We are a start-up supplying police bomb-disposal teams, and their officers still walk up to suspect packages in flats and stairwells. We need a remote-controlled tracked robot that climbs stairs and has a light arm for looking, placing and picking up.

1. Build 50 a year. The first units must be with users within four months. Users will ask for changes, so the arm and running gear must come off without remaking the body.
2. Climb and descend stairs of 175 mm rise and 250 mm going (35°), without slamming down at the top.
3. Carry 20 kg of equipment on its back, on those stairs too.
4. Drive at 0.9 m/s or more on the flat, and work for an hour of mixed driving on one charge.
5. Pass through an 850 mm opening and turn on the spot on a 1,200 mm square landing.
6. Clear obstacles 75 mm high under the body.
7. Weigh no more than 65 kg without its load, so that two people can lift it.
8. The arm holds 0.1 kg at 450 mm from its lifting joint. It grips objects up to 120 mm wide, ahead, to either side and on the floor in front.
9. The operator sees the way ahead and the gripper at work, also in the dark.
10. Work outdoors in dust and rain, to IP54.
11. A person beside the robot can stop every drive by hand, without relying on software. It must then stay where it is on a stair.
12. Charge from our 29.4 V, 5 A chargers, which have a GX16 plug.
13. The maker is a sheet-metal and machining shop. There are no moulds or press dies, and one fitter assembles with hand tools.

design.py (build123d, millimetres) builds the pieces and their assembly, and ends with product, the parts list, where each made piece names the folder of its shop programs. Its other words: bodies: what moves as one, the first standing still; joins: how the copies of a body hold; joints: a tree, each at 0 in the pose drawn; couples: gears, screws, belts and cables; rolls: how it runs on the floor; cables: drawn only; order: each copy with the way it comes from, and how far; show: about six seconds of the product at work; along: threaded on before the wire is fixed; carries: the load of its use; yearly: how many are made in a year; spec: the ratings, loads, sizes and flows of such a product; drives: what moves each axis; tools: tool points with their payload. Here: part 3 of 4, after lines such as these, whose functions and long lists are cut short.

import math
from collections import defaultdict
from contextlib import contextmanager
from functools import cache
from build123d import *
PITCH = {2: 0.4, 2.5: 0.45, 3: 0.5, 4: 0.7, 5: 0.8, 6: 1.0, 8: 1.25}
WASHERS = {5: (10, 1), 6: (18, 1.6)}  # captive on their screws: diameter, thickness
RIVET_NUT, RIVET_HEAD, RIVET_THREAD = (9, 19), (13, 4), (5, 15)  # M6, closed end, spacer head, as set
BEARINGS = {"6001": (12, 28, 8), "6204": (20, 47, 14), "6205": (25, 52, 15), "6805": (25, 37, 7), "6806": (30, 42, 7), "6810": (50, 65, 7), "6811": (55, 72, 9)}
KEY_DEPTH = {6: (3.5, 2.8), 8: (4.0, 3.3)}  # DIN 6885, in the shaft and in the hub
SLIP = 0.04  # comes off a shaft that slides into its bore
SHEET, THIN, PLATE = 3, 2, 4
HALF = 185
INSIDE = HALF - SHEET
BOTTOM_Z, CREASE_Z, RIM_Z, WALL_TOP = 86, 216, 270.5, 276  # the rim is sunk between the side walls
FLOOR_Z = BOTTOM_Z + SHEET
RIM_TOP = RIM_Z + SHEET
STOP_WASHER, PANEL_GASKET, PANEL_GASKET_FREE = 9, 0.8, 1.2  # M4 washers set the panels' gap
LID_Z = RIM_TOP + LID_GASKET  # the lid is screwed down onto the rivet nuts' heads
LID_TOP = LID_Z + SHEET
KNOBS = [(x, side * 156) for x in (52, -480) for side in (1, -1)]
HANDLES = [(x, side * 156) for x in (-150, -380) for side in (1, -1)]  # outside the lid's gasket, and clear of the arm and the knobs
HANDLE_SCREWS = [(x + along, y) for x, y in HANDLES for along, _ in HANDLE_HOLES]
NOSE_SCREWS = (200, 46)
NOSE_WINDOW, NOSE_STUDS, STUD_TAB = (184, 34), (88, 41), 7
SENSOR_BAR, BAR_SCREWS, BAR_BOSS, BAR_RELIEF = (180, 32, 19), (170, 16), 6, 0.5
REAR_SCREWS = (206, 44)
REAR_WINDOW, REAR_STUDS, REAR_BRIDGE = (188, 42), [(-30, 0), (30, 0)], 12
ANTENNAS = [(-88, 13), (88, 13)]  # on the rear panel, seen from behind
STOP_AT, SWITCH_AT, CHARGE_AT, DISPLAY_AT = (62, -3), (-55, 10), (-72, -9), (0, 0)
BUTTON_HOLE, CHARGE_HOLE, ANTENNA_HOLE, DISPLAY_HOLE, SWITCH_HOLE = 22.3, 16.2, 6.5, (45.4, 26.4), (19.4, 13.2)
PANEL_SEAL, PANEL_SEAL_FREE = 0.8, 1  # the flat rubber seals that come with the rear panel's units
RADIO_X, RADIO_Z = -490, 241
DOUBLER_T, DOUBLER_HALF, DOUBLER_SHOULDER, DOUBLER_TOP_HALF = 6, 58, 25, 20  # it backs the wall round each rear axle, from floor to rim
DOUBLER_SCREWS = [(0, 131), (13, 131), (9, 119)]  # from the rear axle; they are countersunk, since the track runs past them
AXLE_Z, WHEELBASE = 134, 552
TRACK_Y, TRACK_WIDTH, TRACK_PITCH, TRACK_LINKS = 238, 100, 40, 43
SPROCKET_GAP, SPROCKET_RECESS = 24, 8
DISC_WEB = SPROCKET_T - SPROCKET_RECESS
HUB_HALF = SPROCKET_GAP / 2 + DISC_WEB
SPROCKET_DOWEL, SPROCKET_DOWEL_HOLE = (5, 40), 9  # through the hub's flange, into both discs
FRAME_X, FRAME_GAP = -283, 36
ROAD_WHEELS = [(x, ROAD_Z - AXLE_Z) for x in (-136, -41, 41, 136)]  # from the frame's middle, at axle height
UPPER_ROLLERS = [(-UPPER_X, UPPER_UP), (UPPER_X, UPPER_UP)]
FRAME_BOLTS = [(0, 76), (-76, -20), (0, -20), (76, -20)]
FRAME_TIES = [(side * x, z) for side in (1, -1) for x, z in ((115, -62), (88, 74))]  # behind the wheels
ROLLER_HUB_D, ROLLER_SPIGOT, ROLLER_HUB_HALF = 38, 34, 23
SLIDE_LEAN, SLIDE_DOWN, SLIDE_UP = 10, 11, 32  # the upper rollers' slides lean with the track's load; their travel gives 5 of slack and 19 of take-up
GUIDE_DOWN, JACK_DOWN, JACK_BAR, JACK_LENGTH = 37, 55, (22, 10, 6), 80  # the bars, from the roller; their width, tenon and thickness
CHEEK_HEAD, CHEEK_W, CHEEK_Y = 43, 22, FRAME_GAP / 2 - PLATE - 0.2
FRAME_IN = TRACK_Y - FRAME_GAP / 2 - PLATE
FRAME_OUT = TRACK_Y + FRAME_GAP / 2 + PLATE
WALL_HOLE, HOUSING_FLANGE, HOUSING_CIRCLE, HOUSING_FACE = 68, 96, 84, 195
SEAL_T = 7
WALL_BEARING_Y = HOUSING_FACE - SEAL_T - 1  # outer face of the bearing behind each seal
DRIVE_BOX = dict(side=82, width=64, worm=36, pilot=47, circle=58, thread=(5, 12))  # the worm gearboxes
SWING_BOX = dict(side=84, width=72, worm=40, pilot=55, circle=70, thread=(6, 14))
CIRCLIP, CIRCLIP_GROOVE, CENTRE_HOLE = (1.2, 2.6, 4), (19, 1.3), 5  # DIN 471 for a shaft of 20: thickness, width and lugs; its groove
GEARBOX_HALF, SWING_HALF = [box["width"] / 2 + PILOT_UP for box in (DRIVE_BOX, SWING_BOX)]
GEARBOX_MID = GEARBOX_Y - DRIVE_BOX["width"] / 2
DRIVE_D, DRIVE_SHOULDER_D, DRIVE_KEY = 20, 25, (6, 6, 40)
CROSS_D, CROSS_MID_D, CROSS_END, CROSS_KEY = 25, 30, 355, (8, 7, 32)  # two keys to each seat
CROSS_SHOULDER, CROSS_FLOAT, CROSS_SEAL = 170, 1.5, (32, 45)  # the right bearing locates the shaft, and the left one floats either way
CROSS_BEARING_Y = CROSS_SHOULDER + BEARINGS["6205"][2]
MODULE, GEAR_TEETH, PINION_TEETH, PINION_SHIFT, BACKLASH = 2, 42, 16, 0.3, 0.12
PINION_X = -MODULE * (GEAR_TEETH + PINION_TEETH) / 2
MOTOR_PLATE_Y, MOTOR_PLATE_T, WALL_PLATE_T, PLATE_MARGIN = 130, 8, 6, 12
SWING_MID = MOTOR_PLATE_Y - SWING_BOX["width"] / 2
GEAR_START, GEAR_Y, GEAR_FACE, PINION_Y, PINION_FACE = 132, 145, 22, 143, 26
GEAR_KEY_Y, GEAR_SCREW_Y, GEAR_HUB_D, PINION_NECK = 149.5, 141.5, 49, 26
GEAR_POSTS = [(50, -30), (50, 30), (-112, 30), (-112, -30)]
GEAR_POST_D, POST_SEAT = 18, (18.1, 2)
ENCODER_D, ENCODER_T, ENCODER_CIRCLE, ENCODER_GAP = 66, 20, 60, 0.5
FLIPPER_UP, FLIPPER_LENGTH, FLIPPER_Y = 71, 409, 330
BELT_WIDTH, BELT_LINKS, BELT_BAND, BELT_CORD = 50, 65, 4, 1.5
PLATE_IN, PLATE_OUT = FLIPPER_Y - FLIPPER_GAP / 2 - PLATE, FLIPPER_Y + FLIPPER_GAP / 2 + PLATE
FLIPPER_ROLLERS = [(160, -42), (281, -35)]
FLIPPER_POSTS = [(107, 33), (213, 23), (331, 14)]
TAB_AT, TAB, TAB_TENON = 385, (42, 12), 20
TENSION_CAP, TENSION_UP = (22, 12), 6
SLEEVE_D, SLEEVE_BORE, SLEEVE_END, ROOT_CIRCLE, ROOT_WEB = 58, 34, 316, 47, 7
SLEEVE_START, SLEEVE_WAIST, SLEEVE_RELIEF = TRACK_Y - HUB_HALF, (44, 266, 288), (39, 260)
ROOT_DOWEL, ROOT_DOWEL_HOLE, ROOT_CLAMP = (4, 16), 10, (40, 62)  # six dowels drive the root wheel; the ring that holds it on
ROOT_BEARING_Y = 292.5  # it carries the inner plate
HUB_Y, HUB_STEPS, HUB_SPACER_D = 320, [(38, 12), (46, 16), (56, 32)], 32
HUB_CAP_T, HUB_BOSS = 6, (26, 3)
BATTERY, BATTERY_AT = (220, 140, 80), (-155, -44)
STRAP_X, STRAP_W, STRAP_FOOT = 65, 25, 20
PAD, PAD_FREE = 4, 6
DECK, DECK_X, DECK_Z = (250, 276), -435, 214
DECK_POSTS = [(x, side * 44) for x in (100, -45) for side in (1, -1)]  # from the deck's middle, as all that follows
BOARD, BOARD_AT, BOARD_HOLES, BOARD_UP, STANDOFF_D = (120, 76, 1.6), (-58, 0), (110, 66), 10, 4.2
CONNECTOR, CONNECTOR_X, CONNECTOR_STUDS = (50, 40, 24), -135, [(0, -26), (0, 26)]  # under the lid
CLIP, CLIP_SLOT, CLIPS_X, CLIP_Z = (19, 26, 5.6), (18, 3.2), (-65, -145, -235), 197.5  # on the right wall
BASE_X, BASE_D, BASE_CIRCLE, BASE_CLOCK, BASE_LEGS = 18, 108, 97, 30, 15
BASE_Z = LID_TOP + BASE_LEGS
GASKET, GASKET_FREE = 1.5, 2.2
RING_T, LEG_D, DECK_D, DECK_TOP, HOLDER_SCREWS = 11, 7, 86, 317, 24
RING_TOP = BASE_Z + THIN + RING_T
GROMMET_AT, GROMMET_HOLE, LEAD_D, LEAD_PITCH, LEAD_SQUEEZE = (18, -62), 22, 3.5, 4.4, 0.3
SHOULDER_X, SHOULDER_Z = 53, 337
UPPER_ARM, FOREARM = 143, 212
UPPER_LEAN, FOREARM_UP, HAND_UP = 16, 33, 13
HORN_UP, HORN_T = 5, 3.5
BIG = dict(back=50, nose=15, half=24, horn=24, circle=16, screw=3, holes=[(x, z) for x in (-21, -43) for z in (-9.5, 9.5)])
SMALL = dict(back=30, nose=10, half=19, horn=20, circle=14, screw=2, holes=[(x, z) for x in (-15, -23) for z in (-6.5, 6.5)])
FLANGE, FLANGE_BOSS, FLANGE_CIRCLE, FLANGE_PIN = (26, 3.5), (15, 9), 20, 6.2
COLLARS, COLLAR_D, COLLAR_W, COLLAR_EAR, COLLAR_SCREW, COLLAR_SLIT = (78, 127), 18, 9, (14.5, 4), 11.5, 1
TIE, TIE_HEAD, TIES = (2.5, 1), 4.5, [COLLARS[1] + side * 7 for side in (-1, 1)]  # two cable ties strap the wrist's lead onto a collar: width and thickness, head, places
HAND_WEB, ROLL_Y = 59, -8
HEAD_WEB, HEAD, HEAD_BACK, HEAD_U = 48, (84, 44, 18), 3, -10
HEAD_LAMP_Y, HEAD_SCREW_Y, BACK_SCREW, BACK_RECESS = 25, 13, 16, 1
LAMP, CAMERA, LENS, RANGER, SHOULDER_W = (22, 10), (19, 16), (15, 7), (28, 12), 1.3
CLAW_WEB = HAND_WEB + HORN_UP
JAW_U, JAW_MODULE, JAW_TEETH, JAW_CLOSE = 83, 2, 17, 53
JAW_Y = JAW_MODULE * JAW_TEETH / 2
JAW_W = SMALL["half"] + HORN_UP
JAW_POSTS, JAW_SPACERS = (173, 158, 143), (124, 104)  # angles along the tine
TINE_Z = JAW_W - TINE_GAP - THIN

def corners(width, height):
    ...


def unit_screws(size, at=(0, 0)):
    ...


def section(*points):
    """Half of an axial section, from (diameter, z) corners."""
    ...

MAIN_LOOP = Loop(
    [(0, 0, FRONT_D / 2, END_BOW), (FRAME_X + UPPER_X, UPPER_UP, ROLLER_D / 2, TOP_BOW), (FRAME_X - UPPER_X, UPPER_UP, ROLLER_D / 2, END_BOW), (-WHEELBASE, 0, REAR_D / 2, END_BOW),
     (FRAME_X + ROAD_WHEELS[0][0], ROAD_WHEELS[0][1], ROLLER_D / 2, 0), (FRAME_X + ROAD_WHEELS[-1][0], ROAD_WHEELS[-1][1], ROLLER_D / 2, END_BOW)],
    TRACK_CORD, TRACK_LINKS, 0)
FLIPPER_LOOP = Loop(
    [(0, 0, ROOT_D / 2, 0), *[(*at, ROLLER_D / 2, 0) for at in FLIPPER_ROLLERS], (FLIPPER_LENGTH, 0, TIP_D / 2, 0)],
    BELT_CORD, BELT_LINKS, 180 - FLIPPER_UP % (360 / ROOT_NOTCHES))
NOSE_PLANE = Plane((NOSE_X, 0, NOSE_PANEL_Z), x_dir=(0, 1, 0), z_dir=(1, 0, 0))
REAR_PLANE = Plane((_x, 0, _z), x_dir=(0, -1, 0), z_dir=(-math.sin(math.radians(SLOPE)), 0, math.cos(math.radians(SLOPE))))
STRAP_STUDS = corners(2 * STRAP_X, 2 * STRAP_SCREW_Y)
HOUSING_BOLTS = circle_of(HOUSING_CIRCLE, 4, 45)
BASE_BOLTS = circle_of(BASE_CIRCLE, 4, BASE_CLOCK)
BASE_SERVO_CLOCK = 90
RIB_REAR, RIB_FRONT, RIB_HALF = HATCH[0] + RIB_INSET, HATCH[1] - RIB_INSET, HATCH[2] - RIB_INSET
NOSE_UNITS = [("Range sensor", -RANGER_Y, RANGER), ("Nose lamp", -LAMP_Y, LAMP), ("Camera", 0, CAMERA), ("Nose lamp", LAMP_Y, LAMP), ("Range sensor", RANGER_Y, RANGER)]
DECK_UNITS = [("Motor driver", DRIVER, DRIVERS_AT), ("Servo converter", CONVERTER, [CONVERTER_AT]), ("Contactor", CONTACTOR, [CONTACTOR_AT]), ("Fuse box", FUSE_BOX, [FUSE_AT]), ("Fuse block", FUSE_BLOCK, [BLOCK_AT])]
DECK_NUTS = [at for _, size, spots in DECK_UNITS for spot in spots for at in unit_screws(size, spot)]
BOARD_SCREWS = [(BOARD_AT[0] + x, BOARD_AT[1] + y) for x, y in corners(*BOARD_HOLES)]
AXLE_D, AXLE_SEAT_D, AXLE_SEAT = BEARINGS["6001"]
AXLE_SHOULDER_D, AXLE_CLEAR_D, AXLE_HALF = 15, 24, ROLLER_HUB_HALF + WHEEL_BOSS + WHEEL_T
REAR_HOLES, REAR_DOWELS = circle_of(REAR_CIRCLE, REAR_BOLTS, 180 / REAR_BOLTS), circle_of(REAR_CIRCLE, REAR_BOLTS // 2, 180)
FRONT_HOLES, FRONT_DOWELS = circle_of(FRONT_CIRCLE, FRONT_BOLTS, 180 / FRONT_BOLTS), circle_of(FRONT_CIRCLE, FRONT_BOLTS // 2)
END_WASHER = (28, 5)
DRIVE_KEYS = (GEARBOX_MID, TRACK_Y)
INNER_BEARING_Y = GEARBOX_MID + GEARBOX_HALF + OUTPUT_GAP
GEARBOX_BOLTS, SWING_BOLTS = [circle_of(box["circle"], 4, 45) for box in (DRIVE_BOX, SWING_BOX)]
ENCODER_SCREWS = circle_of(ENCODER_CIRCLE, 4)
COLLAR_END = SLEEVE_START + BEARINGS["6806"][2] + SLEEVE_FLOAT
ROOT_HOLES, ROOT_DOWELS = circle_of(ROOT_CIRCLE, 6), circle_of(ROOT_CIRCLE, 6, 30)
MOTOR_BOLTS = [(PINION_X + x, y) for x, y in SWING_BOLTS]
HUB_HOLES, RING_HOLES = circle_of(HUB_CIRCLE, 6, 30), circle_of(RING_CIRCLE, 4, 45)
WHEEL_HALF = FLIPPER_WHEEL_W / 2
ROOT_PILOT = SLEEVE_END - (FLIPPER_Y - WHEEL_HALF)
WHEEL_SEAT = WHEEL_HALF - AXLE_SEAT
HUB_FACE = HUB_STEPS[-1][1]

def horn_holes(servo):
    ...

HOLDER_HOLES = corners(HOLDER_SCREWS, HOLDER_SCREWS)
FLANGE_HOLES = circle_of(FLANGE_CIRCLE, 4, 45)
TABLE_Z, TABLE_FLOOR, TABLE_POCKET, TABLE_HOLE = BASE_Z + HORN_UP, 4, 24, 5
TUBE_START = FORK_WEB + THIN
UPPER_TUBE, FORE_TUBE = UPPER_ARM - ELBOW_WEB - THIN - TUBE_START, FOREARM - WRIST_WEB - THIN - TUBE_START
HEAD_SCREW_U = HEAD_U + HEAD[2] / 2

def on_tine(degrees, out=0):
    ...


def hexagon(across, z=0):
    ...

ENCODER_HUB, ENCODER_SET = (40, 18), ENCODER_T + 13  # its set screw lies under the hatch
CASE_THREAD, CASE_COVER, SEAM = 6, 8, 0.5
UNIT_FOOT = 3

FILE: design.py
@cache
def make_range_sensor():
    diameter, length = RANGER
    with BuildPart() as sensor:
        revolve(section((0, -length), (diameter, -length), (diameter, 0), (diameter - 2 * SHOULDER_W, 0), (diameter - 2 * SHOULDER_W, 5), (0, 5)))
        fillet(sensor.edges().group_by(Axis.Z)[-1], 2)
    return sensor.part


@cache
def make_camera():
    with BuildPart() as camera:
        Box(CAMERA[0], CAMERA[0], CAMERA[1], align=(Align.CENTER, Align.CENTER, Align.MAX))
        revolve(section((0, 0), (LENS[0], 0), (LENS[0], LENS[1]), (10, LENS[1]), (8, LENS[1] - 1.5), (0, LENS[1] - 1)))
    return camera.part


BARREL = 34


@cache
def make_stop_button():
    with BuildPart() as button:
        revolve(section((0, -BARREL), (22, -BARREL), (22, 0), (28, 0), (28, 3), (25, 3), (25, 12), (18, 12), (18, 15), (28, 15), (28, 25), (0, 25)))
        fillet(button.edges().group_by(Axis.Z)[-1], 5)
    return button.part


@cache
def make_charge_socket():
    with BuildPart() as socket:
        revolve(section((0, -16), (16, -16), (16, 0), (22, 0), (22, 2), (20, 2), (20, 6), (15, 6), (15, 12), (13, 13), (0, 13)))
    return socket.part


SNAP_DEPTH, BEZEL = 18, 2.5


def snap_in_case(hole):
    """A case with a bezel, and a sprung barb at each end."""
    width, height, grip = hole[0] - 0.4, hole[1] - 0.4, THIN + PANEL_SEAL
    with BuildPart() as case:
        Box(width, height, SNAP_DEPTH, align=(Align.CENTER, Align.CENTER, Align.MAX))
        Box(width + 3, height + 3, BEZEL, align=(Align.CENTER, Align.CENTER, Align.MIN))
        with BuildSketch(Plane.XZ):
            Polygon((width / 2, -grip), (width / 2, -grip - 6), (width / 2 + 0.7, -grip), align=None)
            mirror(about=Plane.YZ)
        extrude(amount=4, both=True)
        with Locations((0, 0, -grip)), GridLocations(width - 4, 0, 2, 1):
            Box(2, height, SNAP_DEPTH, align=(Align.CENTER, Align.CENTER, Align.MAX), mode=Mode.SUBTRACT)
    return case.part

@cache
def make_display():
    with BuildPart() as display:
        add(snap_in_case(DISPLAY_HOLE))
        with Locations((0, 3, BEZEL)):
            Box(37, 16, 1, mode=Mode.SUBTRACT)
        with Locations((0, -10, BEZEL)), GridLocations(11, 0, 3, 1):  # its keys
            Cylinder(2.2, 1.6)
    return display.part


@cache
def make_power_switch():
    with BuildPart() as switch:
        add(snap_in_case(SWITCH_HOLE))
        with BuildSketch(Plane.XZ.shift_origin((0, 0, BEZEL))):  # the rocker
            Polygon((-7.5, 0), (7.5, 0), (7, 4), (0, 1.5), (-7.5, 1), align=None)
        extrude(amount=4.5, both=True)
    return switch.part


@cache
def make_bezel_seal(width, height):
    with BuildPart() as seal:
        with BuildSketch():
            Rectangle(width + 3.6, height + 3.6)
            Rectangle(width, height, mode=Mode.SUBTRACT)
        extrude(amount=PANEL_SEAL_FREE)
    return seal.part


SMA, SMA_LENGTH, SMA_NUT = 6.35, 10, 1.6


@cache
def make_antenna_socket():
    with BuildPart() as socket:
        extrude(hexagon(8), amount=-4)
        revolve(section((0, -12), (4, -12), (4, 0), (SMA, 0), (SMA, SMA_LENGTH), (0, SMA_LENGTH)))
    return socket.part


@cache
def make_antenna():
    with BuildPart() as antenna:
        revolve(section((0, 7), (SMA, 7), (SMA, 0), (10, 0), (10, 14), (9, 16), (9, 40), (8.5, 42), (7.5, 150), (0, 150)))
        fillet(antenna.edges().group_by(Axis.Z)[-1], 2.5)
    return antenna.part


# ---------------------------------------------------------------- where each copy goes, in the order of assembly
AT, BODIES, JOINS, JOINTS, COUPLES, ORDER = defaultdict(list), defaultdict(list, frame=[]), [], [], [], []
_benches = [ORDER]
SIDES = {1: "left", -1: "right"}
UP, DOWN, FORWARD = (0, 0, 1), (0, 0, -1), (1, 0, 0)
FLIP = Rot(180, 0, 0)
Z_TO_X = Location(Plane.YZ)


def outward(side, y=0, x=0, z=AXLE_Z, turn=0):
    """z points away from the robot's middle; x points forward, raised by turn."""
    return Pos(x, side * y, z) * Rot(0, -turn, 0) * Rot(-90 * side, 0, 0)


def upright(side, near, far, x=0, z=AXLE_Z, turn=0):
    """A plate between two distances from the middle, with its y up."""
    return Pos(x, far if side > 0 else -near, z) * Rot(0, -turn, 0) * Rot(90, 0, 0)


def point(place, *local):
    return [round(v, 3) for v in (place * Pos(*local)).position] if local else [round(v, 3) for v in place.position]


def heading(place, local=UP):
    return [round(v, 6) for v in (place * Pos(*local)).position - place.position]


def spread(place, spots, z=0, flip=False):
    return [place * Pos(x, y, z) * (FLIP if flip else Location()) for x, y in spots]


def copy(piece, place, body="frame"):
    AT[piece].append(place)
    BODIES[body].append(name := f"{piece}-{len(AT[piece])}")
    return name


def step(copies, way=None, travel=0, **more):
    _benches[-1].append({"put": list(copies), **({"from": list(way), "travel": travel} if way else {}), **more})


def put(piece, place, body="frame", way=None, travel=0):
    step([name := copy(piece, place, body)], way, travel)
    return name


def fit(piece, places, body="frame", travel=0, way=UP):
    """Screws, nuts and the like, which all come along their own z."""
    travel = travel or float(piece.rpartition("x")[2]) + 2
    step(names := [copy(piece, place, body) for place in places], heading(places[0], way), travel)
    return names


def join(kind, first, *others):
    JOINS.extend([first, other, kind] for other in others)


@contextmanager
def bench(name, way=None, travel=0, **more):
    """Built aside, and then put in as one."""
    _benches.append([])
    yield
    ORDER.append({"group": name, "steps": _benches.pop()})
    step(["@" + name], way, travel, **more)


def bearing(number, place, way, travel, inner_body, outer_body):
    rings = [copy(f"Bearing {number} {ring}", place, body) for ring, body in (("inner", inner_body), ("outer", outer_body))]
    step(rings, way, travel)
    return rings


def hinge(name, on, moves, place, axis=(0, 1, 0), **more):
    JOINTS.append({"name": name, "type": "hinge", "on": on, "moves": moves, "at": point(place), "axis": list(axis), **more})


def key(place, size, diameter, z, body):
    return put("Key {}x{}x{}".format(*size), place * Pos(diameter / 2 - KEY_DEPTH[size[0]][0], 0, z), body, heading(place, FORWARD), 6)


def end_screw(place, body):
    put("End washer", place, body, heading(place), 4)
    fit("Countersunk screw M6x16", [place * Pos(0, 0, END_WASHER[1])], body)


def plan_hull():
    belly, walls = put("Belly", Location()), []
    for plane, screws in ((NOSE_PLANE, NOSE_SCREWS), (REAR_PLANE, REAR_SCREWS)):
        join("press", belly, *fit("Clinch nut M4", spread(Location(plane), corners(*screws), -SHEET, flip=True), travel=5))
    join("press", belly, *fit("Clinch stud M5x16", spread(Pos(*BATTERY_AT, BOTTOM_Z), STRAP_STUDS), way=DOWN))
    for side, piece in ((1, "Left wall"), (-1, "Right wall")):
        front, rear, frame = [outward(side, INSIDE, x) for x in (0, -WHEELBASE, FRAME_X)]
        with bench(piece.lower(), (0, side, 0), 10):
            walls.append(put(piece, upright(side, INSIDE, HALF, z=0)))
            join("press", walls[-1], *fit("Clinch nut M5", spread(front, HOUSING_BOLTS, flip=True), travel=5))
            join("press", walls[-1], *fit("Clinch nut M6", spread(frame, [(x, -side * z) for x, z in FRAME_BOLTS], flip=True), travel=5))
            with bench(SIDES[side] + " doubler", (0, -side, 0), 10):
                doubler = put("Wall doubler", upright(side, INSIDE - DOUBLER_T, INSIDE, -WHEELBASE))
                join("press", doubler, *fit("Clinch nut M5", spread(rear, HOUSING_BOLTS, -DOUBLER_T, flip=True), travel=5))
            fit("Countersunk screw M3x8", spread(rear, [(x, -side * z) for x, z in DOUBLER_SCREWS], SHEET))
        join("weld", doubler, walls[-1], belly)  # TIG, in stitches, and along its foot
    rim = put("Rim", Pos(0, 0, RIM_Z), way=UP, travel=10)
    join("weld", belly, *walls)  # TIG, outside corners
    join("weld", rim, belly, *walls)  # clamped to a flat table, as is the lid for its ribs
    join("crimp", rim, *fit("Rivet nut M6", spread(Pos(0, 0, RIM_TOP), KNOBS), travel=RIVET_NUT[1] + 2))


REAR_TURN = MAIN_LOOP.lug_toward(180)


def plan_drive(side):
    body, out, width = SIDES[side] + " drive", (0, side, 0), BEARINGS["6204"][2]
    fixed, turning = outward(side, x=-WHEELBASE), outward(side, x=-WHEELBASE, turn=REAR_TURN)
    with bench(body + " cartridge", out, 130):
        housing = put("Drive housing", fixed)
        inner = bearing("6204", fixed * Pos(0, 0, INNER_BEARING_Y), (0, -side, 0), 20, body, "frame")
        shaft = put("Drive shaft", turning, body, out, 130)
        outer = bearing("6204", fixed * Pos(0, 0, WALL_BEARING_Y - width), out, 95, body, "frame")
        join("press", shaft, inner[0], outer[0])
        join("press", housing, outer[1], put("Drive seal", fixed * Pos(0, 0, HOUSING_FACE - SEAL_T), "frame", out, 80))
        join("snap", put("Retaining ring", turning * Pos(0, 0, INNER_BEARING_Y - CIRCLIP[0]), body, (0, -side, 0), 75), shaft)
        put("Drive collar", turning * Pos(0, 0, WALL_BEARING_Y), body, out, 80)
        for z in DRIVE_KEYS:
            key(turning, DRIVE_KEY, DRIVE_D, z, body)
    fit("Cap screw M5x25", spread(fixed, HOUSING_BOLTS, HOUSING_FACE))
    step([copy("Drive gearmotor", Pos(0, side * GEARBOX_MID, 0) * outward(-1, x=-WHEELBASE)), copy("Drive output", turning * Pos(0, 0, GEARBOX_MID), body)], path=[[0, -side * 69, 0], [40, 0, 0], [0, 0, 200]])
    fit("Cap screw M5x70", spread(fixed, GEARBOX_BOLTS, HOUSING_FACE), body="frame")
    hinge(body, "frame", body, fixed * Pos(0, 0, TRACK_Y))


PINION_TURN = ((180 - FLIPPER_UP) * GEAR_TEETH + 180) / PINION_TEETH % (360 / PINION_TEETH)  # a gap meets the gear's tooth


def wall_bearing(side, piece, travel):
    fixed, out = outward(side), (0, side, 0)
    with bench(SIDES[side] + " wall bearing", out, travel):
        housing = put(piece, fixed)
        rings = bearing("6205", fixed * Pos(0, 0, CROSS_SHOULDER), (0, -side, 0), 20, "flippers", "frame")
        join("press", housing, put("Cross seal", fixed * Pos(0, 0, HOUSING_FACE - SEAL_T), "frame", out, 10))
        if piece == "Locating housing":
            join("press", housing, rings[1])
            cover = fixed * Pos(0, 0, CROSS_SHOULDER) * FLIP
            put("Bearing cover", cover, "frame", heading(cover), 5)
            face = cover * Pos(0, 0, THIN)
            step([copy("Encoder case", face), copy("Encoder hub", face * Rot(0, 0, -90), "flippers")], heading(face), 5)
            fit("Cap screw M3x30", spread(face, ENCODER_SCREWS, ENCODER_T))
    fit("Cap screw M5x16", spread(fixed, HOUSING_BOLTS, HOUSING_FACE))


ENCODER_Y = THIN - CROSS_SHOULDER


def plan_flipper_drive():
    """The gear lies loose in its plate until the shaft picks it up; the gearing is screwed to the wall once the left housing pilots it."""
    left, shaft_at = (0, 1, 0), outward(1, turn=FLIPPER_UP)
    wall_bearing(-1, "Locating housing", 70)
    plate_at, pinion_at = outward(1, MOTOR_PLATE_Y), outward(1, x=PINION_X, turn=PINION_TURN)
    face = plate_at * Pos(0, 0, MOTOR_PLATE_T)
    with bench("flipper gearing", path=[[0, -6, 0], [0, 0, 12], [0, -42, 0], [0, 0, 190]]):
        put("Motor plate", plate_at)
        fit("Gear post", spread(face, GEAR_POSTS, -POST_SEAT[1]), travel=5)
        fit("Button screw M6x16", spread(plate_at, GEAR_POSTS, flip=True))
        step([copy("Flipper gearmotor", outward(1, SWING_MID, PINION_X, turn=180)), copy("Flipper output", pinion_at * Pos(0, 0, SWING_MID), "pinion")], (0, -1, 0), 10)
        fit("Button screw M6x20", spread(face, MOTOR_BOLTS))
        with bench("pinion", left, 115):
            put("Flipper pinion", pinion_at, "pinion")
            key(pinion_at, DRIVE_KEY, DRIVE_D, SWING_MID, "pinion")
        end_screw(pinion_at * Pos(0, 0, SWING_MID - SWING_HALF) * FLIP, "pinion")
        put("Flipper gear", shaft_at, "flippers", left, 50)
        put("Wall plate", outward(1, INSIDE) * FLIP, way=left, travel=10)
    with bench("cross shaft", left, 2 * CROSS_END):
        put("Cross shaft", shaft_at, "flippers")
        for turn in (0, 180):
            key(shaft_at * Rot(0, 0, turn), CROSS_KEY, CROSS_MID_D, GEAR_KEY_Y, "flippers")
    wall_bearing(1, "Floating housing", 200)
    fit("Button screw M6x16", spread(outward(1, HALF), GEAR_POSTS))
    for piece, at in (("Set screw M5x6", shaft_at * Pos(CROSS_MID_D / 2 - KEY_DEPTH[8][0] + CROSS_KEY[1] + 6, 0, GEAR_SCREW_Y) * Z_TO_X),
                      ("Set screw M4x5", Pos(0, ENCODER_Y + ENCODER_SET, AXLE_Z + (CROSS_MID_D - SLIP) / 2 + 5))):
        step([copy(piece, at, "flippers")], path=[[round(40 * v, 3) for v in heading(at)], [0, math.copysign(20, -at.position.Y), 0], [0, 0, 150]])
    hinge("flippers", "frame", "flippers", outward(1), (0, -1, 0))
    hinge("pinion", "frame", "pinion", pinion_at * Pos(0, 0, PINION_Y), (0, -1, 0))
    COUPLES.append({"follows": "pinion", "drive": "flippers", "ratio": -GEAR_TEETH / PINION_TEETH, "between": ["Flipper pinion-1", "Flipper gear-1"]})


def on_frame(side, spots, y=TRACK_Y):
    return [outward(side, y, FRAME_X + x, AXLE_Z + z) for x, z in spots]


def roller_stations(side):
    return {f"{SIDES[side]} roller {k}": at for k, at in enumerate(on_frame(side, ROAD_WHEELS + UPPER_ROLLERS), 1)}


def road_wheel(end, body):
    wheel = put("Road wheel", end * Pos(0, 0, ROLLER_HUB_HALF), body, heading(end), 22)
    join("press", next(name for name in BODIES[body] if name.startswith("Roller axle")), wheel)
    fit("Washer screw M6x16", [end * Pos(0, 0, AXLE_HALF)], body)
    return wheel


def plan_roller(piece, body, at):
    with bench(body, heading(at), 35):
        hub = put(piece, at)
        inner = bearing("6001", at * Pos(0, 0, -ROLLER_HUB_HALF), heading(at, DOWN), 10, body, "frame")
        axle = put("Roller axle", at, body, heading(at), 70)
        outer = bearing("6001", at * Pos(0, 0, ROLLER_HUB_HALF - AXLE_SEAT), heading(at), 30, body, "frame")
        join("press", axle, inner[0], outer[0])
        join("press", hub, inner[1], outer[1])


def plan_slide(side, body, at, lean):
    """An upper roller between two cheeks; the jack screw pushes its hub up."""
    out, slide = (0, side, 0), Pos(at.position) * Rot(0, lean, 0)  # z runs up the slide
    cheeks = [slide * upright(hand, CHEEK_Y, CHEEK_Y + PLATE, z=0) for hand in (-side, side)]
    guide, jack = [slide * Pos(0, 0, -down - JACK_BAR[2] / 2) for down in (GUIDE_DOWN, JACK_DOWN)]
    with bench(body + " slide", out, 35):
        put("Slide cheek", cheeks[0])
        put("Guide bar", guide, "frame", out, 10)
        put("Jack bar", jack, "frame", out, 10)
        plan_roller("Upper hub", body, at)
        put("Slide cheek", cheeks[1], "frame", out, 35)
        fit("Nut M6", [jack * FLIP], travel=3)
        fit(f"Jack screw M6x{JACK_LENGTH}", [slide * Pos(0, 0, -ROLLER_HUB_D / 2 - JACK_LENGTH) * FLIP])


def plan_track_frame(side):
    """Its own ties hold the frame together, so that it goes on as a unit, with four screws from outside."""
    out, stations = (0, side, 0), list(roller_stations(side).items())
    with bench(SIDES[side] + " track frame", out, 25):
        put("Side frame", upright(side, FRAME_IN, FRAME_IN + PLATE, FRAME_X))
        spacers = fit("Frame spacer", on_frame(side, FRAME_BOLTS, FRAME_IN + PLATE), travel=15)
        for pair in zip(spacers, fit("Hull standoff", on_frame(side, FRAME_BOLTS, HALF), travel=10, way=DOWN)):
            join("press", *pair)
        fit("Frame tie", on_frame(side, FRAME_TIES, FRAME_IN + PLATE), travel=5)
        fit("Button screw M4x10", [at * FLIP for at in on_frame(side, FRAME_TIES, FRAME_IN)])
        for body, at in stations[: len(ROAD_WHEELS)]:
            plan_roller("Roller hub", body, at)
        for (body, at), lean in zip(stations[len(ROAD_WHEELS) :], (-SLIDE_LEAN, SLIDE_LEAN)):
            plan_slide(side, body, at, lean)
        put("Side frame", upright(side, FRAME_OUT - PLATE, FRAME_OUT, FRAME_X), "frame", out, 30)
        fit("Button screw M4x10", on_frame(side, FRAME_TIES, FRAME_OUT))
        for body, at in stations:
            road_wheel(at * FLIP, body)
    fit("Flange screw M6x90", on_frame(side, FRAME_BOLTS, FRAME_OUT))


def plan_discs(side, piece, hub, body, bolts, dowels, x=0, turn=0):
    """Dowels through the hub's flange drive both discs and keep their teeth in line; the screws only hold them on."""
    join("press", hub, *fit("Dowel 5x40", spread(outward(side, TRACK_Y, x, turn=turn), dowels, -SPROCKET_DOWEL[1] / 2), body, 90))
    for face in (side, -side):
        disc = outward(face, side * face * TRACK_Y + SPROCKET_GAP / 2, x, turn=turn)
        put(piece, disc, body, heading(disc), 90)
        fit("Washer screw M5x25", spread(disc, bolts, DISC_WEB), body)


def plan_sleeve(side):
    name, out = SIDES[side], (0, side, 0)
    body, at = name + " sleeve", outward(side)
    sleeve = put("Sleeve", at, body)
    inner = bearing("6806", at * Pos(0, 0, SLEEVE_START), (0, -side, 0), 10, "flippers", body)
    outer = bearing("6805", at * Pos(0, 0, SLEEVE_END - BEARINGS["6805"][2]), out, 10, "flippers", body)
    join("press", sleeve, inner[1], outer[1], *fit("Dowel 4x16", spread(at, ROOT_DOWELS, SLEEVE_END + ROOT_WEB - ROOT_DOWEL[1]), body))
    plan_discs(side, "Front sprocket", sleeve, body, FRONT_HOLES, FRONT_DOWELS)
    with bench(name + " root bearing", out, 35):  # it is pressed on by its inner ring
        ring = put("Root ring", outward(side, turn=FLIPPER_UP), "flippers")
        root = bearing("6811", at * Pos(0, 0, ROOT_BEARING_Y), (0, -side, 0), 12, body, "flippers")
        join("press", ring, root[1])
    join("press", sleeve, root[0])
    hinge(body, "frame", body, at * Pos(0, 0, TRACK_Y))


def plan_main_track(side):
    """The track is laid round its two loose sprockets, astride their lips. With the jacks down, all three slide on from outside; the outer wheels then shut the lugs in."""
    name, out = SIDES[side], (0, side, 0)
    drive, turning = name + " drive", outward(side, x=-WHEELBASE, turn=REAR_TURN)
    put("Cross collar", outward(side, CROSS_BEARING_Y), "flippers", out, 175)
    put("Sleeve spacer", outward(side, COLLAR_END), "flippers", out, 140)
    with bench(name + " main track", out, 175):
        with bench(name + " sleeve"):
            plan_sleeve(side)
        with bench(drive + " sprocket", out, 20):
            plan_discs(side, "Rear sprocket", put("Sprocket hub", turning * Pos(0, 0, TRACK_Y), drive), drive, REAR_HOLES, REAR_DOWELS, -WHEELBASE, REAR_TURN)
        step([track := copy("Main track", Pos(0, side * TRACK_Y, 0) * outward(-1))], in_place="wound")
    end_screw(turning * Pos(0, 0, TRACK_Y + HUB_HALF), drive)
    discs = [2 * len(AT["Main track"]) - k for k in (1, 0)]
    for disc in discs:  # each row of lugs has its pair of discs
        COUPLES.append({"follows": name + " sleeve", "drive": name + " drive", "between": [f"Front sprocket-{disc}", f"Rear sprocket-{disc}"], "belt": track})
    for body, at in roller_stations(side).items():
        hinge(body, "frame", body, at)
        COUPLES.append({"follows": body, "drive": name + " drive", "between": [road_wheel(at, body), f"Rear sprocket-{discs[0]}"], "belt": track})


def plan_flipper(side):
    name, out, count, body = SIDES[side], (0, side, 0), len(AT["Flipper track"]) + 1, "flippers"
    frame = Pos(0, side * FLIPPER_Y, 0) * outward(-1, turn=FLIPPER_UP)  # x along the flipper, y across it
    axis = outward(side, turn=FLIPPER_UP)
    on = lambda u, v, y=FLIPPER_Y, turn=0: outward(side, y, *point(frame, u, v, 0)[::2], FLIPPER_UP + turn)
    faces = {"Inner plate": on(0, 0, PLATE_IN) * FLIP, "Outer plate": on(0, 0, PLATE_OUT)}

    def plate(piece, near):
        sheet = put(piece, upright(side, near, near + PLATE, turn=FLIPPER_UP), body)
        join("weld", sheet, put("Tension tab", faces[piece] * Pos(TAB_AT - PLATE / 2, 0, 0) * Z_TO_X, body, heading(faces[piece]), 6))  # TIG

    def wheel(piece, axle_piece, at, joint, **way_in):
        with bench(joint, **way_in):
            rim = put(piece, at, joint)
            inner = bearing("6001", at * Pos(0, 0, -WHEEL_HALF), (0, -side, 0), 10, body, joint)
            axle = put(axle_piece, at, body, out, 60)
            outer = bearing("6001", at * Pos(0, 0, WHEEL_SEAT), out, 30, body, joint)
            join("press", axle, inner[0], outer[0])
            join("press", rim, inner[1], outer[1])
            for end in (at, at * FLIP):
                put("Axle spacer", end * Pos(0, 0, WHEEL_HALF), body, heading(end), 20)
        hinge(joint, body, joint, at)
        COUPLES.append({"follows": joint, "drive": name + " sleeve", "between": [rim, f"Root wheel-{count}"], "belt": f"Flipper track-{count}"})

    with bench(name + " inner plate", out, 70):
        plate("Inner plate", PLATE_IN)
        fit("Flipper post", [on(*at, PLATE_IN + PLATE) for at in FLIPPER_POSTS], body, 5)
        fit("Cap screw M6x14", [on(*at, PLATE_IN) * FLIP for at in FLIPPER_POSTS], body)
    fit("Button screw M4x10", spread(axis, RING_HOLES, PLATE_IN + PLATE), body)
    root = outward(side, FLIPPER_Y - WHEEL_HALF)
    with bench(name + " flipper track", out, 70):  # the track is laid round the two loose wheels, astride their webs
        put("Root wheel", root, name + " sleeve")
        wheel("Tip wheel", "Tip axle", on(FLIPPER_LENGTH, 0, turn=FLIPPER_LOOP.lug_toward(0)), name + " tip wheel", way=out, travel=20)
        step([copy("Flipper track", frame, body)], in_place="wound")
    put("Root clamp", clamp := root * Pos(0, 0, ROOT_PILOT + ROOT_WEB), name + " sleeve", out, 40)
    fit("Cap screw M4x20", spread(clamp, ROOT_HOLES, SHEET), name + " sleeve")
    put("Hub spacer", axis * Pos(0, 0, SLEEVE_END), body, out, 45)
    put("Flipper hub", axis * Pos(0, 0, HUB_Y), body, out, 40)
    step([copy("Square key 8x7x32", axis * Rot(0, 0, turn) * Pos(CROSS_D / 2 - KEY_DEPTH[8][0], 0, HUB_Y + HUB_FACE / 2), body) for turn in (0, 180)], out, 40)
    for k, at in enumerate(FLIPPER_ROLLERS, 1):  # each comes in past the lugs, and is then set down astride them
        wheel("Flipper roller", "Flipper axle", on(*at), f"{name} flipper roller {k}", path=[[round(10 * v, 3) for v in heading(frame, (0, 1, 0))], [0, side * 55, 0]])
    fit("Cap screw M6x14", [on(*at, PLATE_IN) * FLIP for at in FLIPPER_ROLLERS], body)
    with bench(name + " outer plate", out, 20):
        plate("Outer plate", PLATE_OUT - PLATE)
    fit("Cap screw M6x14", [on(*at, PLATE_OUT) for at in FLIPPER_POSTS + FLIPPER_ROLLERS], body)
    put("Hub cap", axis * Pos(0, 0, PLATE_OUT), body, out, 5)
    fit("Cap screw M5x20", spread(axis, HUB_HOLES, PLATE_OUT + HUB_CAP_T), body)
    fit("Cap screw M8x25", [axis * Pos(0, 0, PLATE_OUT + HUB_CAP_T + HUB_BOSS[1])], body)
    for face in faces.values():
        put("Tension cap", face * Pos(FLIPPER_LENGTH, 0, 0) * Rot(0, 0, 180), body, heading(face), 12)
        back = face * Pos(0, 0, TENSION_UP) * Rot(0, -90, 0)  # z runs toward the root
        for u in (TAB_AT - PLATE / 2, TAB_AT + PLATE / 2 + 2.5):
            put("Thin nut M5", back * Pos(0, 0, -u), body, heading(face), 15)
        fit("Cap screw M5x40", [back * Pos(0, 0, 40 + (AXLE_D - SLIP) / 2 - FLIPPER_LENGTH)], body)


NOSE_FACE, NOSE, REAR = Location(NOSE_PLANE), Location(NOSE_PLANE.offset(PANEL_GASKET)), Location(REAR_PLANE.offset(PANEL_GASKET))
DECK_AT = Pos(DECK_X, 0, DECK_Z + THIN)
BATTERY_PLACE = Pos(*BATTERY_AT, FLOOR_Z)
RADIOS = {"Video transmitter": outward(1, INSIDE, RADIO_X, RADIO_Z) * FLIP, "Receiver": outward(-1, INSIDE, RADIO_X, RADIO_Z) * FLIP}


def panel_with_studs(piece, stud, place, studs):
    panel = put(piece, place)  # flush studs keep it flat on its gasket between the corner screws
    join("press", panel, *fit(stud, spread(place, studs, THIN, flip=True), way=DOWN))
    fit("Washer M4", spread(place, studs, flip=True), travel=12)
    return panel


def screw_panel_on(place, screws, studs):
    fit("Button screw M4x8", spread(place, corners(*screws), THIN))
    nuts = [copy("Lock nut M4", at) for at in spread(place, studs, -PANEL_GASKET - SHEET, flip=True)]
    step(nuts, path=[[round(60 * v, 3) for v in heading(place, DOWN)], [0, 0, 150]])  # through the hatch


def plan_panels():
    with bench("nose panel", FORWARD, 30):
        panel_with_studs("Nose panel", "Clinch stud M4x12", NOSE, corners(*NOSE_STUDS))
        put("Nose gasket", NOSE_FACE, way=heading(NOSE, DOWN), travel=12)
        fit("Washer M4", spread(NOSE, corners(*NOSE_SCREWS), flip=True), travel=3)
        for piece, y, _ in NOSE_UNITS:
            put(piece, NOSE_FACE * Pos(y, 0, 0), way=heading(NOSE, DOWN), travel=10)
        put("Sensor bar", NOSE_FACE, way=heading(NOSE, DOWN), travel=20)
        fit("Tapping screw 2.9x9.5", spread(NOSE, corners(*BAR_SCREWS), THIN))
    screw_panel_on(NOSE, NOSE_SCREWS, corners(*NOSE_STUDS))
    with bench("rear panel", heading(REAR), 45):
        panel = panel_with_studs("Rear panel", "Bright stud M4x12", REAR, REAR_STUDS)
        put("Rear gasket", Location(REAR_PLANE), way=heading(REAR, DOWN), travel=12)
        fit("Washer M4", spread(REAR, corners(*REAR_SCREWS), flip=True), travel=3)
        for piece, at, size in (("Stop button", STOP_AT, 22), ("Charge socket", CHARGE_AT, 16)):
            fit(f"Panel seal {size}", spread(REAR, [at], THIN), travel=3)
            fit(piece, spread(REAR, [at], THIN + PANEL_SEAL), travel=BARREL + 2)
            fit(f"Panel nut M{size}", spread(REAR, [at], flip=True), travel=BARREL)
        for piece, seal, at in (("Display", "Display seal", DISPLAY_AT), ("Power switch", "Switch seal", SWITCH_AT)):
            fit(seal, spread(REAR, [at], THIN), travel=3)
            join("snap", *fit(piece, spread(REAR, [at], THIN + PANEL_SEAL), travel=SNAP_DEPTH + 2), panel)
        fit("Antenna seal", spread(REAR, ANTENNAS, flip=True), travel=3)
        fit("Antenna socket", spread(REAR, ANTENNAS, -PANEL_SEAL), travel=SMA_LENGTH + 2, way=DOWN)
        fit("Antenna nut", spread(REAR, ANTENNAS, THIN), travel=SMA_LENGTH)
        fit("Antenna", spread(REAR, ANTENNAS, THIN + SMA_NUT), travel=SMA_LENGTH)
    screw_panel_on(REAR, REAR_SCREWS, REAR_STUDS)


def plan_electrics():
    for (piece, place), wall in zip(RADIOS.items(), ("Left wall-1", "Right wall-1")):
        join("glue", wall, *fit(piece, [place], travel=45))  # heat-conducting tape
    join("glue", "Right wall-1", *fit("Cable clip", [outward(-1, INSIDE, x, CLIP_Z) * FLIP for x in CLIPS_X], travel=45))
    with bench("electronics deck", UP, 200):
        deck = put("Deck", DECK_AT * Pos(0, 0, -THIN))
        join("press", deck, *fit("Clinch nut M4", spread(DECK_AT, DECK_NUTS, -THIN, flip=True), travel=5))
        join("press", deck, *fit("Clinch standoff M3x10", spread(DECK_AT, BOARD_SCREWS, -THIN), travel=12, way=DOWN))
        fit("Deck post", spread(Pos(DECK_X, 0, FLOOR_Z), DECK_POSTS), travel=5, way=DOWN)
        fit("Button screw M6x12", spread(DECK_AT, DECK_POSTS))
        for piece, size, spots in DECK_UNITS:
            fit(piece, spread(DECK_AT, spots), travel=5)
            fit("Button screw M4x8", spread(DECK_AT, [at for spot in spots for at in unit_screws(size, spot)], UNIT_FOOT))
        put("Controller board", DECK_AT * Pos(*BOARD_AT, BOARD_UP - THIN), way=UP, travel=5)
        fit("Button screw M3x6", spread(DECK_AT, BOARD_SCREWS, BOARD_UP - THIN + BOARD[2]))
    fit("Button screw M6x12", spread(Pos(DECK_X, 0, BOTTOM_Z), DECK_POSTS, flip=True))
    put("Battery frame", BATTERY_PLACE, way=UP, travel=200)
    put("Battery", BATTERY_PLACE, way=UP, travel=200)
    for k, x in enumerate((-STRAP_X, STRAP_X), 1):
        with bench(f"battery strap {k}", UP, 200):
            join("glue", put("Battery strap", BATTERY_PLACE * Pos(x, 0, SHEET)), put("Battery pad", BATTERY_PLACE * Pos(x, 0, BATTERY[2] + PAD - PAD_FREE), way=DOWN, travel=90))
    fit("Lock nut M5", spread(BATTERY_PLACE, STRAP_STUDS, SHEET + THIN), travel=10)


BASE = Pos(BASE_X, 0, 0)
SHOULDER = Pos(SHOULDER_X, 0, SHOULDER_Z)
UPPER = SHOULDER * Rot(0, -90 - UPPER_LEAN, 0)
ELBOW = UPPER * Pos(UPPER_ARM, 0, 0)
FORE = Pos(ELBOW.position) * Rot(0, -FOREARM_UP, 0)
WRIST = FORE * Pos(FOREARM, 0, 0)
HAND = Pos(WRIST.position) * Rot(0, -HAND_UP, 0)
CLAW = HAND * Pos(0, ROLL_Y, 0)
HEAD_AT = HAND * Pos(HEAD_U, 0, HEAD_WEB + THIN + HEAD[1] / 2) * Z_TO_X
ACROSS = Rot(90, 0, 0)  # a servo's axis across its link


def servo(size, case_at, horn_at, on, moves, way, travel):
    step([copy(size + " servo", case_at, on), copy(size + " horn", horn_at, moves)], way, travel)


def both_faces(piece, place, spots, z, body):
    for face in (place, place * FLIP):
        fit(piece, spread(face, spots, z), body)


def plan_link(name, start, end, tube, length, holder_piece):
    """A fork, a tube between two flanges, and the next servo's holder."""
    along = start * Pos(TUBE_START, 0, 0) * Z_TO_X
    pipe = put(tube, along, name)
    flanges = [along, along * Pos(0, 0, length) * FLIP]
    for at in flanges:
        flange = put("Tube flange", at, name, heading(at, DOWN), 12)
        join("glue", pipe, flange)  # retaining compound takes up the bore's play and locks the pin
        join("press", put("Dowel 2x14", at * Pos(-7, 0, FLANGE_PIN) * Z_TO_X, name, heading(at, FORWARD), 16), flange)
    for piece, place, at in zip(("Fork", holder_piece), (start, end), flanges):
        put(piece, place, name, heading(at, DOWN), 5)
        fit("Button screw M3x6", spread(at, FLANGE_HOLES, -THIN, flip=True), name)
    return pipe

def plan_jaw(piece, body, hand):
    """Two jaw plates and two tines, on posts and spacers."""
    pivot = CLAW * Pos(JAW_U, hand * JAW_Y, 0) * (Location() if hand > 0 else FLIP)
    posts, spacers = [on_tine(a) for a in JAW_POSTS], [on_tine(a) for a in JAW_SPACERS]
    put("Tine", pivot * Pos(0, 0, -TINE_Z - THIN), body)
    fit("Jaw post", spread(pivot, posts, -TINE_Z), body, 5)
    put("Tine", pivot * Pos(0, 0, TINE_Z), body, heading(pivot), 5)
    for way, gap, plate in ((UP, TINE_Z + THIN, JAW_W), (DOWN, -JAW_W, -JAW_W - THIN)):
        fit("Jaw spacer", spread(pivot, posts + spacers, gap), body, 5, way)
        put(piece, pivot * Pos(0, 0, plate), body, heading(pivot, way), 5)
        fit("Cap screw M2x16", spread(pivot, posts + spacers, way[2] * (JAW_W + THIN), flip=way == DOWN), body)
        fit("Nut M2", spread(pivot, spacers, way[2] * TINE_Z, flip=way == UP), body, 5)
    return pivot


def plan_hand():
    roll = CLAW * Pos(HAND_WEB - SMALL["half"], 0, 0) * Z_TO_X * Rot(0, 0, 180)
    grip = CLAW * Pos(JAW_U, -JAW_Y, 0)
    put("Hand bracket", HAND, "hand")
    servo("Small", roll, roll, "hand", "claw", heading(HAND, (-1, 0, 0)), 70)
    fit("Cap screw M2x6", spread(roll, SMALL["holes"], SMALL["half"] + THIN), "hand")
    put("Claw frame", CLAW, "claw", heading(HAND, FORWARD), 5)
    fit("Button screw M3x6", spread(roll, horn_holes(SMALL), JAW_W + THIN), "claw")
    servo("Small", grip * Rot(0, 0, -90), grip, "claw", "drive jaw", heading(HAND, FORWARD), 30)
    both_faces("Cap screw M2x6", grip * Rot(0, 0, -90), SMALL["holes"], SMALL["half"] + THIN, "claw")
    idle = CLAW * Pos(JAW_U, JAW_Y, 0)
    for face in (idle, idle * FLIP):
        put("Jaw bush", face * Pos(0, 0, SMALL["half"] + THIN), "claw", heading(face), 5)
    put("Jaw pivot", idle, "idle jaw", heading(idle), 50)
    with bench("drive jaw", heading(HAND, (0, -1, 0)), 40):
        plan_jaw("Drive jaw", "drive jaw", -1)
    both_faces("Button screw M3x6", grip, horn_holes(SMALL), JAW_W + THIN, "drive jaw")
    with bench("idle jaw", heading(HAND, (0, 1, 0)), 40):
        plan_jaw("Idle jaw", "idle jaw", 1)
    both_faces("Button screw M3x6", idle, [(0, 0)], JAW_W + THIN, "idle jaw")
    hinge("wrist roll", "hand", "claw", CLAW * Pos(CLAW_WEB, 0, 0), heading(HAND, FORWARD), range=[-90, 90])
    hinge("claw", "claw", "drive jaw", grip, heading(HAND), range=[0, JAW_CLOSE])  # the tips meet half a degree short of the end; the rest takes up the backlash and pinches
    hinge("idle jaw", "claw", "idle jaw", idle, heading(HAND), range=[-JAW_CLOSE, 0])
    COUPLES.append({"follows": "idle jaw", "drive": "claw", "ratio": -1, "between": ["Idle jaw-1", "Drive jaw-2"]})


def plan_camera_head():
    put("Camera case", HEAD_AT, "hand")
    fit("Camera", [HEAD_AT * Pos(0, 0, CAMERA[1])], "hand", 26, DOWN)
    fit("Lamp", spread(HEAD_AT, [(-HEAD_LAMP_Y, 0), (HEAD_LAMP_Y, 0)], LAMP[1]), "hand", 15, DOWN)
    put("Camera back", HEAD_AT * Pos(0, 0, -HEAD_BACK), "hand", heading(HEAD_AT, DOWN), 5)
    fit("Tapping screw 2.9x9.5", spread(HEAD_AT, [(0, -BACK_SCREW), (0, BACK_SCREW)], BACK_RECESS - HEAD_BACK, flip=True), "hand")
    put("Camera bracket", HAND * Rot(0, -90, 0), "hand", heading(HAND, DOWN), 5)
    fit("Tapping screw 2.9x9.5", spread(HAND, [(HEAD_SCREW_U, -HEAD_SCREW_Y), (HEAD_SCREW_U, HEAD_SCREW_Y)], HEAD_WEB, flip=True), "hand")


def plan_lid():
    lid, connector = put("Lid", Pos(0, 0, LID_Z)), Pos(CONNECTOR_X, 0, LID_Z) * FLIP
    ribs = [("Lid rib", upright(side, RIB_HALF - SHEET, RIB_HALF, (RIB_REAR + RIB_FRONT) / 2, LID_Z)) for side in SIDES]
    ribs += [("Lid cross rib", Pos(x, 0, LID_Z) * Z_TO_X) for x in (RIB_REAR, RIB_FRONT - SHEET)]
    join("press", lid, *fit("Clinch stud M3x12", spread(connector, CONNECTOR_STUDS, -SHEET), way=DOWN))
    join("weld", lid, *[put(piece, at, way=DOWN, travel=25) for piece, at in ribs])  # TIG, in short stitches on their inner sides
    put("Arm connector", connector, way=DOWN, travel=12)
    fit("Lock nut M3", spread(connector, CONNECTOR_STUDS, UNIT_FOOT), travel=8)
    fit("Lift handle", spread(Pos(0, 0, LID_TOP), HANDLES), travel=10)
    fit("Button screw M6x12", spread(Pos(0, 0, LID_Z), HANDLE_SCREWS, flip=True))
    join("snap", put("Grommet", Pos(*GROMMET_AT, LID_Z), way=UP, travel=8), lid)
    join("glue", put("Servo gasket", BASE * Pos(0, 0, LID_TOP), way=UP, travel=5), lid)
    skirt = put("Servo skirt", BASE * Pos(0, 0, LID_TOP + GASKET), way=UP, travel=5)
    join("glue", put("Servo gasket", BASE * Pos(0, 0, BASE_Z - GASKET), way=UP, travel=5), skirt)


def plan_arm():
    fit("Base leg", spread(BASE, BASE_BOLTS, LID_TOP), travel=5)
    fit("Button screw M4x8", spread(BASE, BASE_BOLTS, LID_Z, flip=True))
    case = BASE * Pos(0, 0, BASE_Z - SMALL["half"]) * Rot(0, 0, BASE_SERVO_CLOCK)
    with bench("base servo", UP, 50):
        put("Base plate", BASE * Pos(0, 0, BASE_Z))
        servo("Small", case, case, "frame", "turntable", DOWN, 10)
        fit("Cap screw M2x6", spread(case, SMALL["holes"], SMALL["half"] + THIN))
    put("Bearing ring", BASE * Pos(0, 0, BASE_Z + THIN), way=UP, travel=10)
    fit("Base spacer", spread(BASE, BASE_BOLTS, BASE_Z + THIN), travel=RING_T + 2)
    with bench("turntable", UP, 20):  # the bearing is pressed on by its inner ring; its outer ring slides in, and is clamped
        table = put("Turntable", BASE * Pos(0, 0, TABLE_Z), "turntable")
        put("Clamp ring", BASE * Pos(0, 0, RING_TOP), way=DOWN, travel=15)
        join("press", table, bearing("6810", BASE * Pos(0, 0, RING_TOP - BEARINGS["6810"][2]), DOWN, 15, "turntable", "frame")[0])
    fit("Button screw M4x20", spread(BASE, BASE_BOLTS, RING_TOP + THIN))
    fit("Button screw M3x8", spread(BASE, horn_holes(SMALL), TABLE_Z + TABLE_FLOOR), "turntable", 20)
    put("Shoulder holder", SHOULDER, "turntable", UP, 5)
    fit("Button screw M3x8", spread(BASE, HOLDER_HOLES, DECK_TOP + THIN), "turntable")
    servo("Big", SHOULDER * ACROSS, UPPER * ACROSS, "turntable", "upper arm", UP, 35)
    both_faces("Button screw M3x6", SHOULDER * ACROSS, BIG["holes"], BIG["half"] + THIN, "turntable")
    with bench("upper arm", heading(UPPER, FORWARD), 40):
        plan_link("upper arm", UPPER, ELBOW, "Upper tube", UPPER_TUBE, "Elbow holder")
        servo("Big", ELBOW * ACROSS, FORE * ACROSS, "upper arm", "forearm", heading(UPPER, FORWARD), 45)
        both_faces("Button screw M3x6", ELBOW * ACROSS, BIG["holes"], BIG["half"] + THIN, "upper arm")
    both_faces("Button screw M3x6", UPPER * ACROSS, horn_holes(BIG), BIG["half"] + HORN_UP + THIN, "upper arm")
    with bench("forearm", heading(FORE, FORWARD), 40):
        tube = plan_link("forearm", FORE, WRIST, "Forearm tube", FORE_TUBE, "Wrist holder")
        for u in COLLARS:
            halves = [FORE * Pos(u, 0, 0) * Z_TO_X * Rot(0, 0, turn) for turn in (90, 270)]
            join("clamp", tube, *[put("Collar half", at, "forearm", heading(at, (0, 1, 0)), 10) for at in halves])
            for at in halves:
                fit("Cap screw M2x8", [at * Pos(COLLAR_SCREW, COLLAR_EAR[1], 0) * Rot(-90, 0, 0)], "forearm")
        servo("Small", WRIST * ACROSS, HAND * ACROSS, "forearm", "hand", heading(FORE, FORWARD), 25)
        both_faces("Cap screw M2x6", WRIST * ACROSS, SMALL["holes"], SMALL["half"] + THIN, "forearm")
    both_faces("Button screw M3x6", FORE * ACROSS, horn_holes(BIG), BIG["half"] + HORN_UP + THIN, "forearm")
    with bench("hand", heading(HAND, FORWARD), 30):
        plan_hand()
    with bench("camera head", heading(HAND), 30):
        plan_camera_head()
    both_faces("Button screw M3x8", HAND * ACROSS, horn_holes(SMALL), JAW_W + 2 * THIN, "hand")
    step(ties := [copy("Cable tie", FORE * Pos(u, 0, 0) * Z_TO_X, "forearm") for u in TIES], in_place="tied")
    join("tie", tube, *ties)
    hinge("base", "frame", "turntable", BASE * Pos(0, 0, RING_TOP), UP, range=[-90, 90])
    hinge("shoulder", "turntable", "upper arm", SHOULDER, range=[-21, 128])  # the servo could turn 180; the fork meets its holder at one end and the turntable at the other
    hinge("elbow", "upper arm", "forearm", ELBOW, range=[-130, 50])
    hinge("wrist", "forearm", "hand", WRIST, range=[-85, 95])


# Screws without a lock nut or patch go in with threadlocker. The housings' flanges, the arm's legs, the hull standoffs and
# the heads of screws that pass the hull are bedded in sealant. Neither is drawn or listed as a join
plan_hull()
for side in SIDES:
    plan_drive(side)
plan_flipper_drive()
for side in SIDES:
    plan_track_frame(side)
    plan_main_track(side)
    plan_flipper(side)
plan_panels()
plan_electrics()
join("glue", put("Lid gasket", Pos(0, 0, RIM_TOP), way=UP, travel=5), "Rim-1")
with bench("lid and arm", UP, 40):
    plan_lid()
    plan_arm()
fit("Knob M6x20", spread(Pos(0, 0, LID_TOP), KNOBS))


BLACK, ANODISED, NYLON, RUBBER = "#1f2124 paint", "#1f2124 anodised", "#26272a plastic", "black rubber"
SHEET_AL, BAR_AL, STEEL = "aluminium 5052-H32", "aluminium 6061-T6", "steel C45"
MADE = {  # material and finish: pieces
    (SHEET_AL, BLACK): ["Belly", "Left wall", "Right wall", "Wall doubler", "Rim", "Lid", "Lid rib", "Lid cross rib", "Nose panel", "Side frame", "Outer plate", "Inner plate", "Tension tab"],
    (SHEET_AL, ANODISED): ["Slide cheek", "Guide bar", "Base plate", "Clamp ring", "Shoulder holder", "Fork", "Elbow holder", "Wrist holder", "Hand bracket", "Camera bracket", "Claw frame", "Tine", "Drive jaw", "Idle jaw", "Root clamp"],
    (SHEET_AL, "aluminium"): ["Rear panel", "Battery frame", "Battery strap", "Deck", "Bearing cover"],
    (BAR_AL, ANODISED): ["Frame spacer", "Frame tie", "Hull standoff", "Roller hub", "Upper hub", "Sprocket hub", "End washer", "Drive housing", "Locating housing", "Floating housing", "Sleeve", "Root ring",
                         "Flipper post", "Tension cap", "Hub cap", "Bearing ring", "Turntable", "Tube flange", "Upper tube", "Forearm tube", "Collar half", "Axle spacer"],
    (BAR_AL, "aluminium"): ["Deck post", "Motor plate", "Wall plate", "Gear post"],
    (STEEL, "blackened steel"): ["Drive shaft", "Sleeve spacer", "Hub spacer"],
    ("alloy steel 42CrMo4", "blackened steel"): ["Flipper hub", "Cross shaft", "Flipper gear", "Flipper pinion"],
    ("stainless steel 303", "stainless steel"): ["Roller axle", "Flipper axle", "Tip axle", "Drive collar", "Cross collar", "Jaw pivot"],
    ("mild steel S235", "blackened steel"): ["Jack bar"],
    ("PA6", NYLON): ["Rear sprocket", "Front sprocket", "Root wheel", "Tip wheel", "Road wheel", "Flipper roller"],
    ("acetal (POM)", NYLON): ["Jaw bush"],
    ("PA12", "#3a3d42 plastic"): ["Sensor bar", "Camera case", "Camera back"],
    ("PA12", NYLON): ["Servo skirt"],
    ("foam", RUBBER): ["Lid gasket", "Servo gasket", "Nose gasket", "Rear gasket", "Battery pad"],
    ("FR4", "green plastic"): ["Controller board"],
}
STANDARDS = {"Cap screw": "ISO4762", "Button screw": "ISO7380", "Countersunk screw": "ISO10642", "Jack screw": "ISO4017", "Set screw": "ISO4026", "Tapping screw": "TAPPING", "Nut": "ISO4032",
             "Thin nut": "ISO4035", "Lock nut": "ISO10511", "Clinch nut": "CLINCH", "Clinch standoff": "STANDOFF", "Clinch stud": "STUD", "Washer": "ISO7089", "Dowel": "ISO2338"}


def thread(male, d, start, end, at=(0, 0), pitch=0):
    return {"male": male, "d": d, "pitch": pitch or PITCH[d], "from": [*at, start], "to": [*at, end]}


def face_threads(d, spots, half, depth):
    return [thread(False, d, end * half, end * (half - depth), at) for at in spots for end in (1, -1)]


def unit(name, grams, finish=NYLON, material="ABS", **more):
    return {"bought": name, "grams": grams, "finish": finish, "material": material, **more}


DRIVE_UNIT = "brushless DC motor 24 V 350 W 3000 rpm with 30:1 worm gearbox, hollow shaft 20, Hall sensors and spring-applied brake"
SWING_UNIT = "brushless DC motor 24 V 120 W 3000 rpm with 300:1 planetary and worm gearbox (centres 40, 47 N m), hollow shaft 20, slip clutch, Hall sensors and spring-applied brake"
BIG_UNIT, SMALL_UNIT = "double-shaft bus servo 65x30x48, 8.4 V 70 kg cm", "double-shaft bus servo 40x20x38, 8.4 V 35 kg cm"
ENCODER_UNIT = "bearingless magnetic absolute encoder, bore 30, 12 bit, 5 V, analogue output"
DRIVE_THREADS, SWING_THREADS = [face_threads(box["thread"][0], bolts, box["width"] / 2, box["thread"][1]) for box, bolts in ((DRIVE_BOX, GEARBOX_BOLTS), (SWING_BOX, SWING_BOLTS))]
BOUGHT = {
    "Main track": unit(f"corded rubber track {TRACK_WIDTH} x {TRACK_PITCH} x {TRACK_LINKS}", 2250, RUBBER, "rubber"),
    "Flipper track": unit(f"corded rubber track {BELT_WIDTH} x 20 x {BELT_LINKS}", 410, RUBBER, "rubber"),
    "Drive gearmotor": unit(DRIVE_UNIT, 2850, "grey paint", "aluminium", threads=DRIVE_THREADS),
    "Drive output": unit(DRIVE_UNIT, 150, "steel", "steel"),
    "Flipper gearmotor": unit(SWING_UNIT, 3400, "grey paint", "aluminium", threads=SWING_THREADS),
    "Flipper output": unit(SWING_UNIT, 170, "steel", "steel"),
    "Encoder case": unit(ENCODER_UNIT, 80, "aluminium", "aluminium"),
    "Encoder hub": unit(ENCODER_UNIT, 50, "aluminium", "aluminium", threads=[{"male": False, "d": 4, "pitch": 0.7, "from": [ENCODER_HUB[0] / 2, 0, ENCODER_SET], "to": [CROSS_MID_D / 2, 0, ENCODER_SET]}]),
    **{f"{size} servo": unit(name, grams, BLACK, "aluminium", threads=face_threads(s["screw"], s["holes"], s["half"], CASE_THREAD)) for size, name, grams, s in (("Big", BIG_UNIT, 148, BIG), ("Small", SMALL_UNIT, 67, SMALL))},
    **{f"{size} horn": unit(name, grams, BLACK, "aluminium", threads=face_threads(3, horn_holes(s), s["half"] + HORN_UP, HORN_T)) for size, name, grams, s in (("Big", BIG_UNIT, 14, BIG), ("Small", SMALL_UNIT, 10, SMALL))},
    **{f"Bearing {n} {ring}": {"bought": f"BEARING {n}"} for n in ("6001", "6204", "6205", "6805") for ring in ("inner", "outer")},
    **{f"Bearing {n} {ring}": unit("thin ball bearing {}-2RS C3 {}x{}x{}".format(n, *BEARINGS[n]), grams, "steel", "steel") for n, grams in (("6806", 13), ("6810", 26), ("6811", 41)) for ring in ("inner", "outer")},
    "Drive seal": unit("rotary shaft seal 28x47x7 NBR", 12, RUBBER, "rubber NBR"),
    "Cross seal": unit("rotary shaft seal 32x45x7 NBR", 10, RUBBER, "rubber NBR"),
    **{"Key {}x{}x{}".format(*size): unit("parallel key DIN 6885 A {}x{}x{}".format(*size), grams, "steel", "steel") for size, grams in ((DRIVE_KEY, 11), (CROSS_KEY, 13))},
    "Retaining ring": unit("retaining ring DIN 471 20x1.2", 1.3, "blackened steel", "spring steel", flexible=True),
    "Square key 8x7x32": unit("parallel key DIN 6885 B 8x7x32", 14, "steel", "steel"),
    **{f"Washer screw M{d}x{length}": unit(f"{head} screw M{d}x{length} with captive washer {WASHERS[d][0]} and locking patch", grams, "blackened steel", "steel", threads=[thread(True, d, 0, -length)])
       for head, d, length, grams in (("socket cap", 5, 25, 5.5), ("button head", 6, 16, 7.5))},
    "Flange screw M6x90": unit("flanged button head screw ISO 7380-2 M6x90", 19, "blackened steel", "steel", threads=[thread(True, 6, 0, -90)]),
    "Rivet nut M6": unit("closed-end rivet nut M6, spacer head 4", 8, "zinc steel", "steel", threads=[thread(False, 6, -RIVET_THREAD[0], -RIVET_THREAD[1])]),
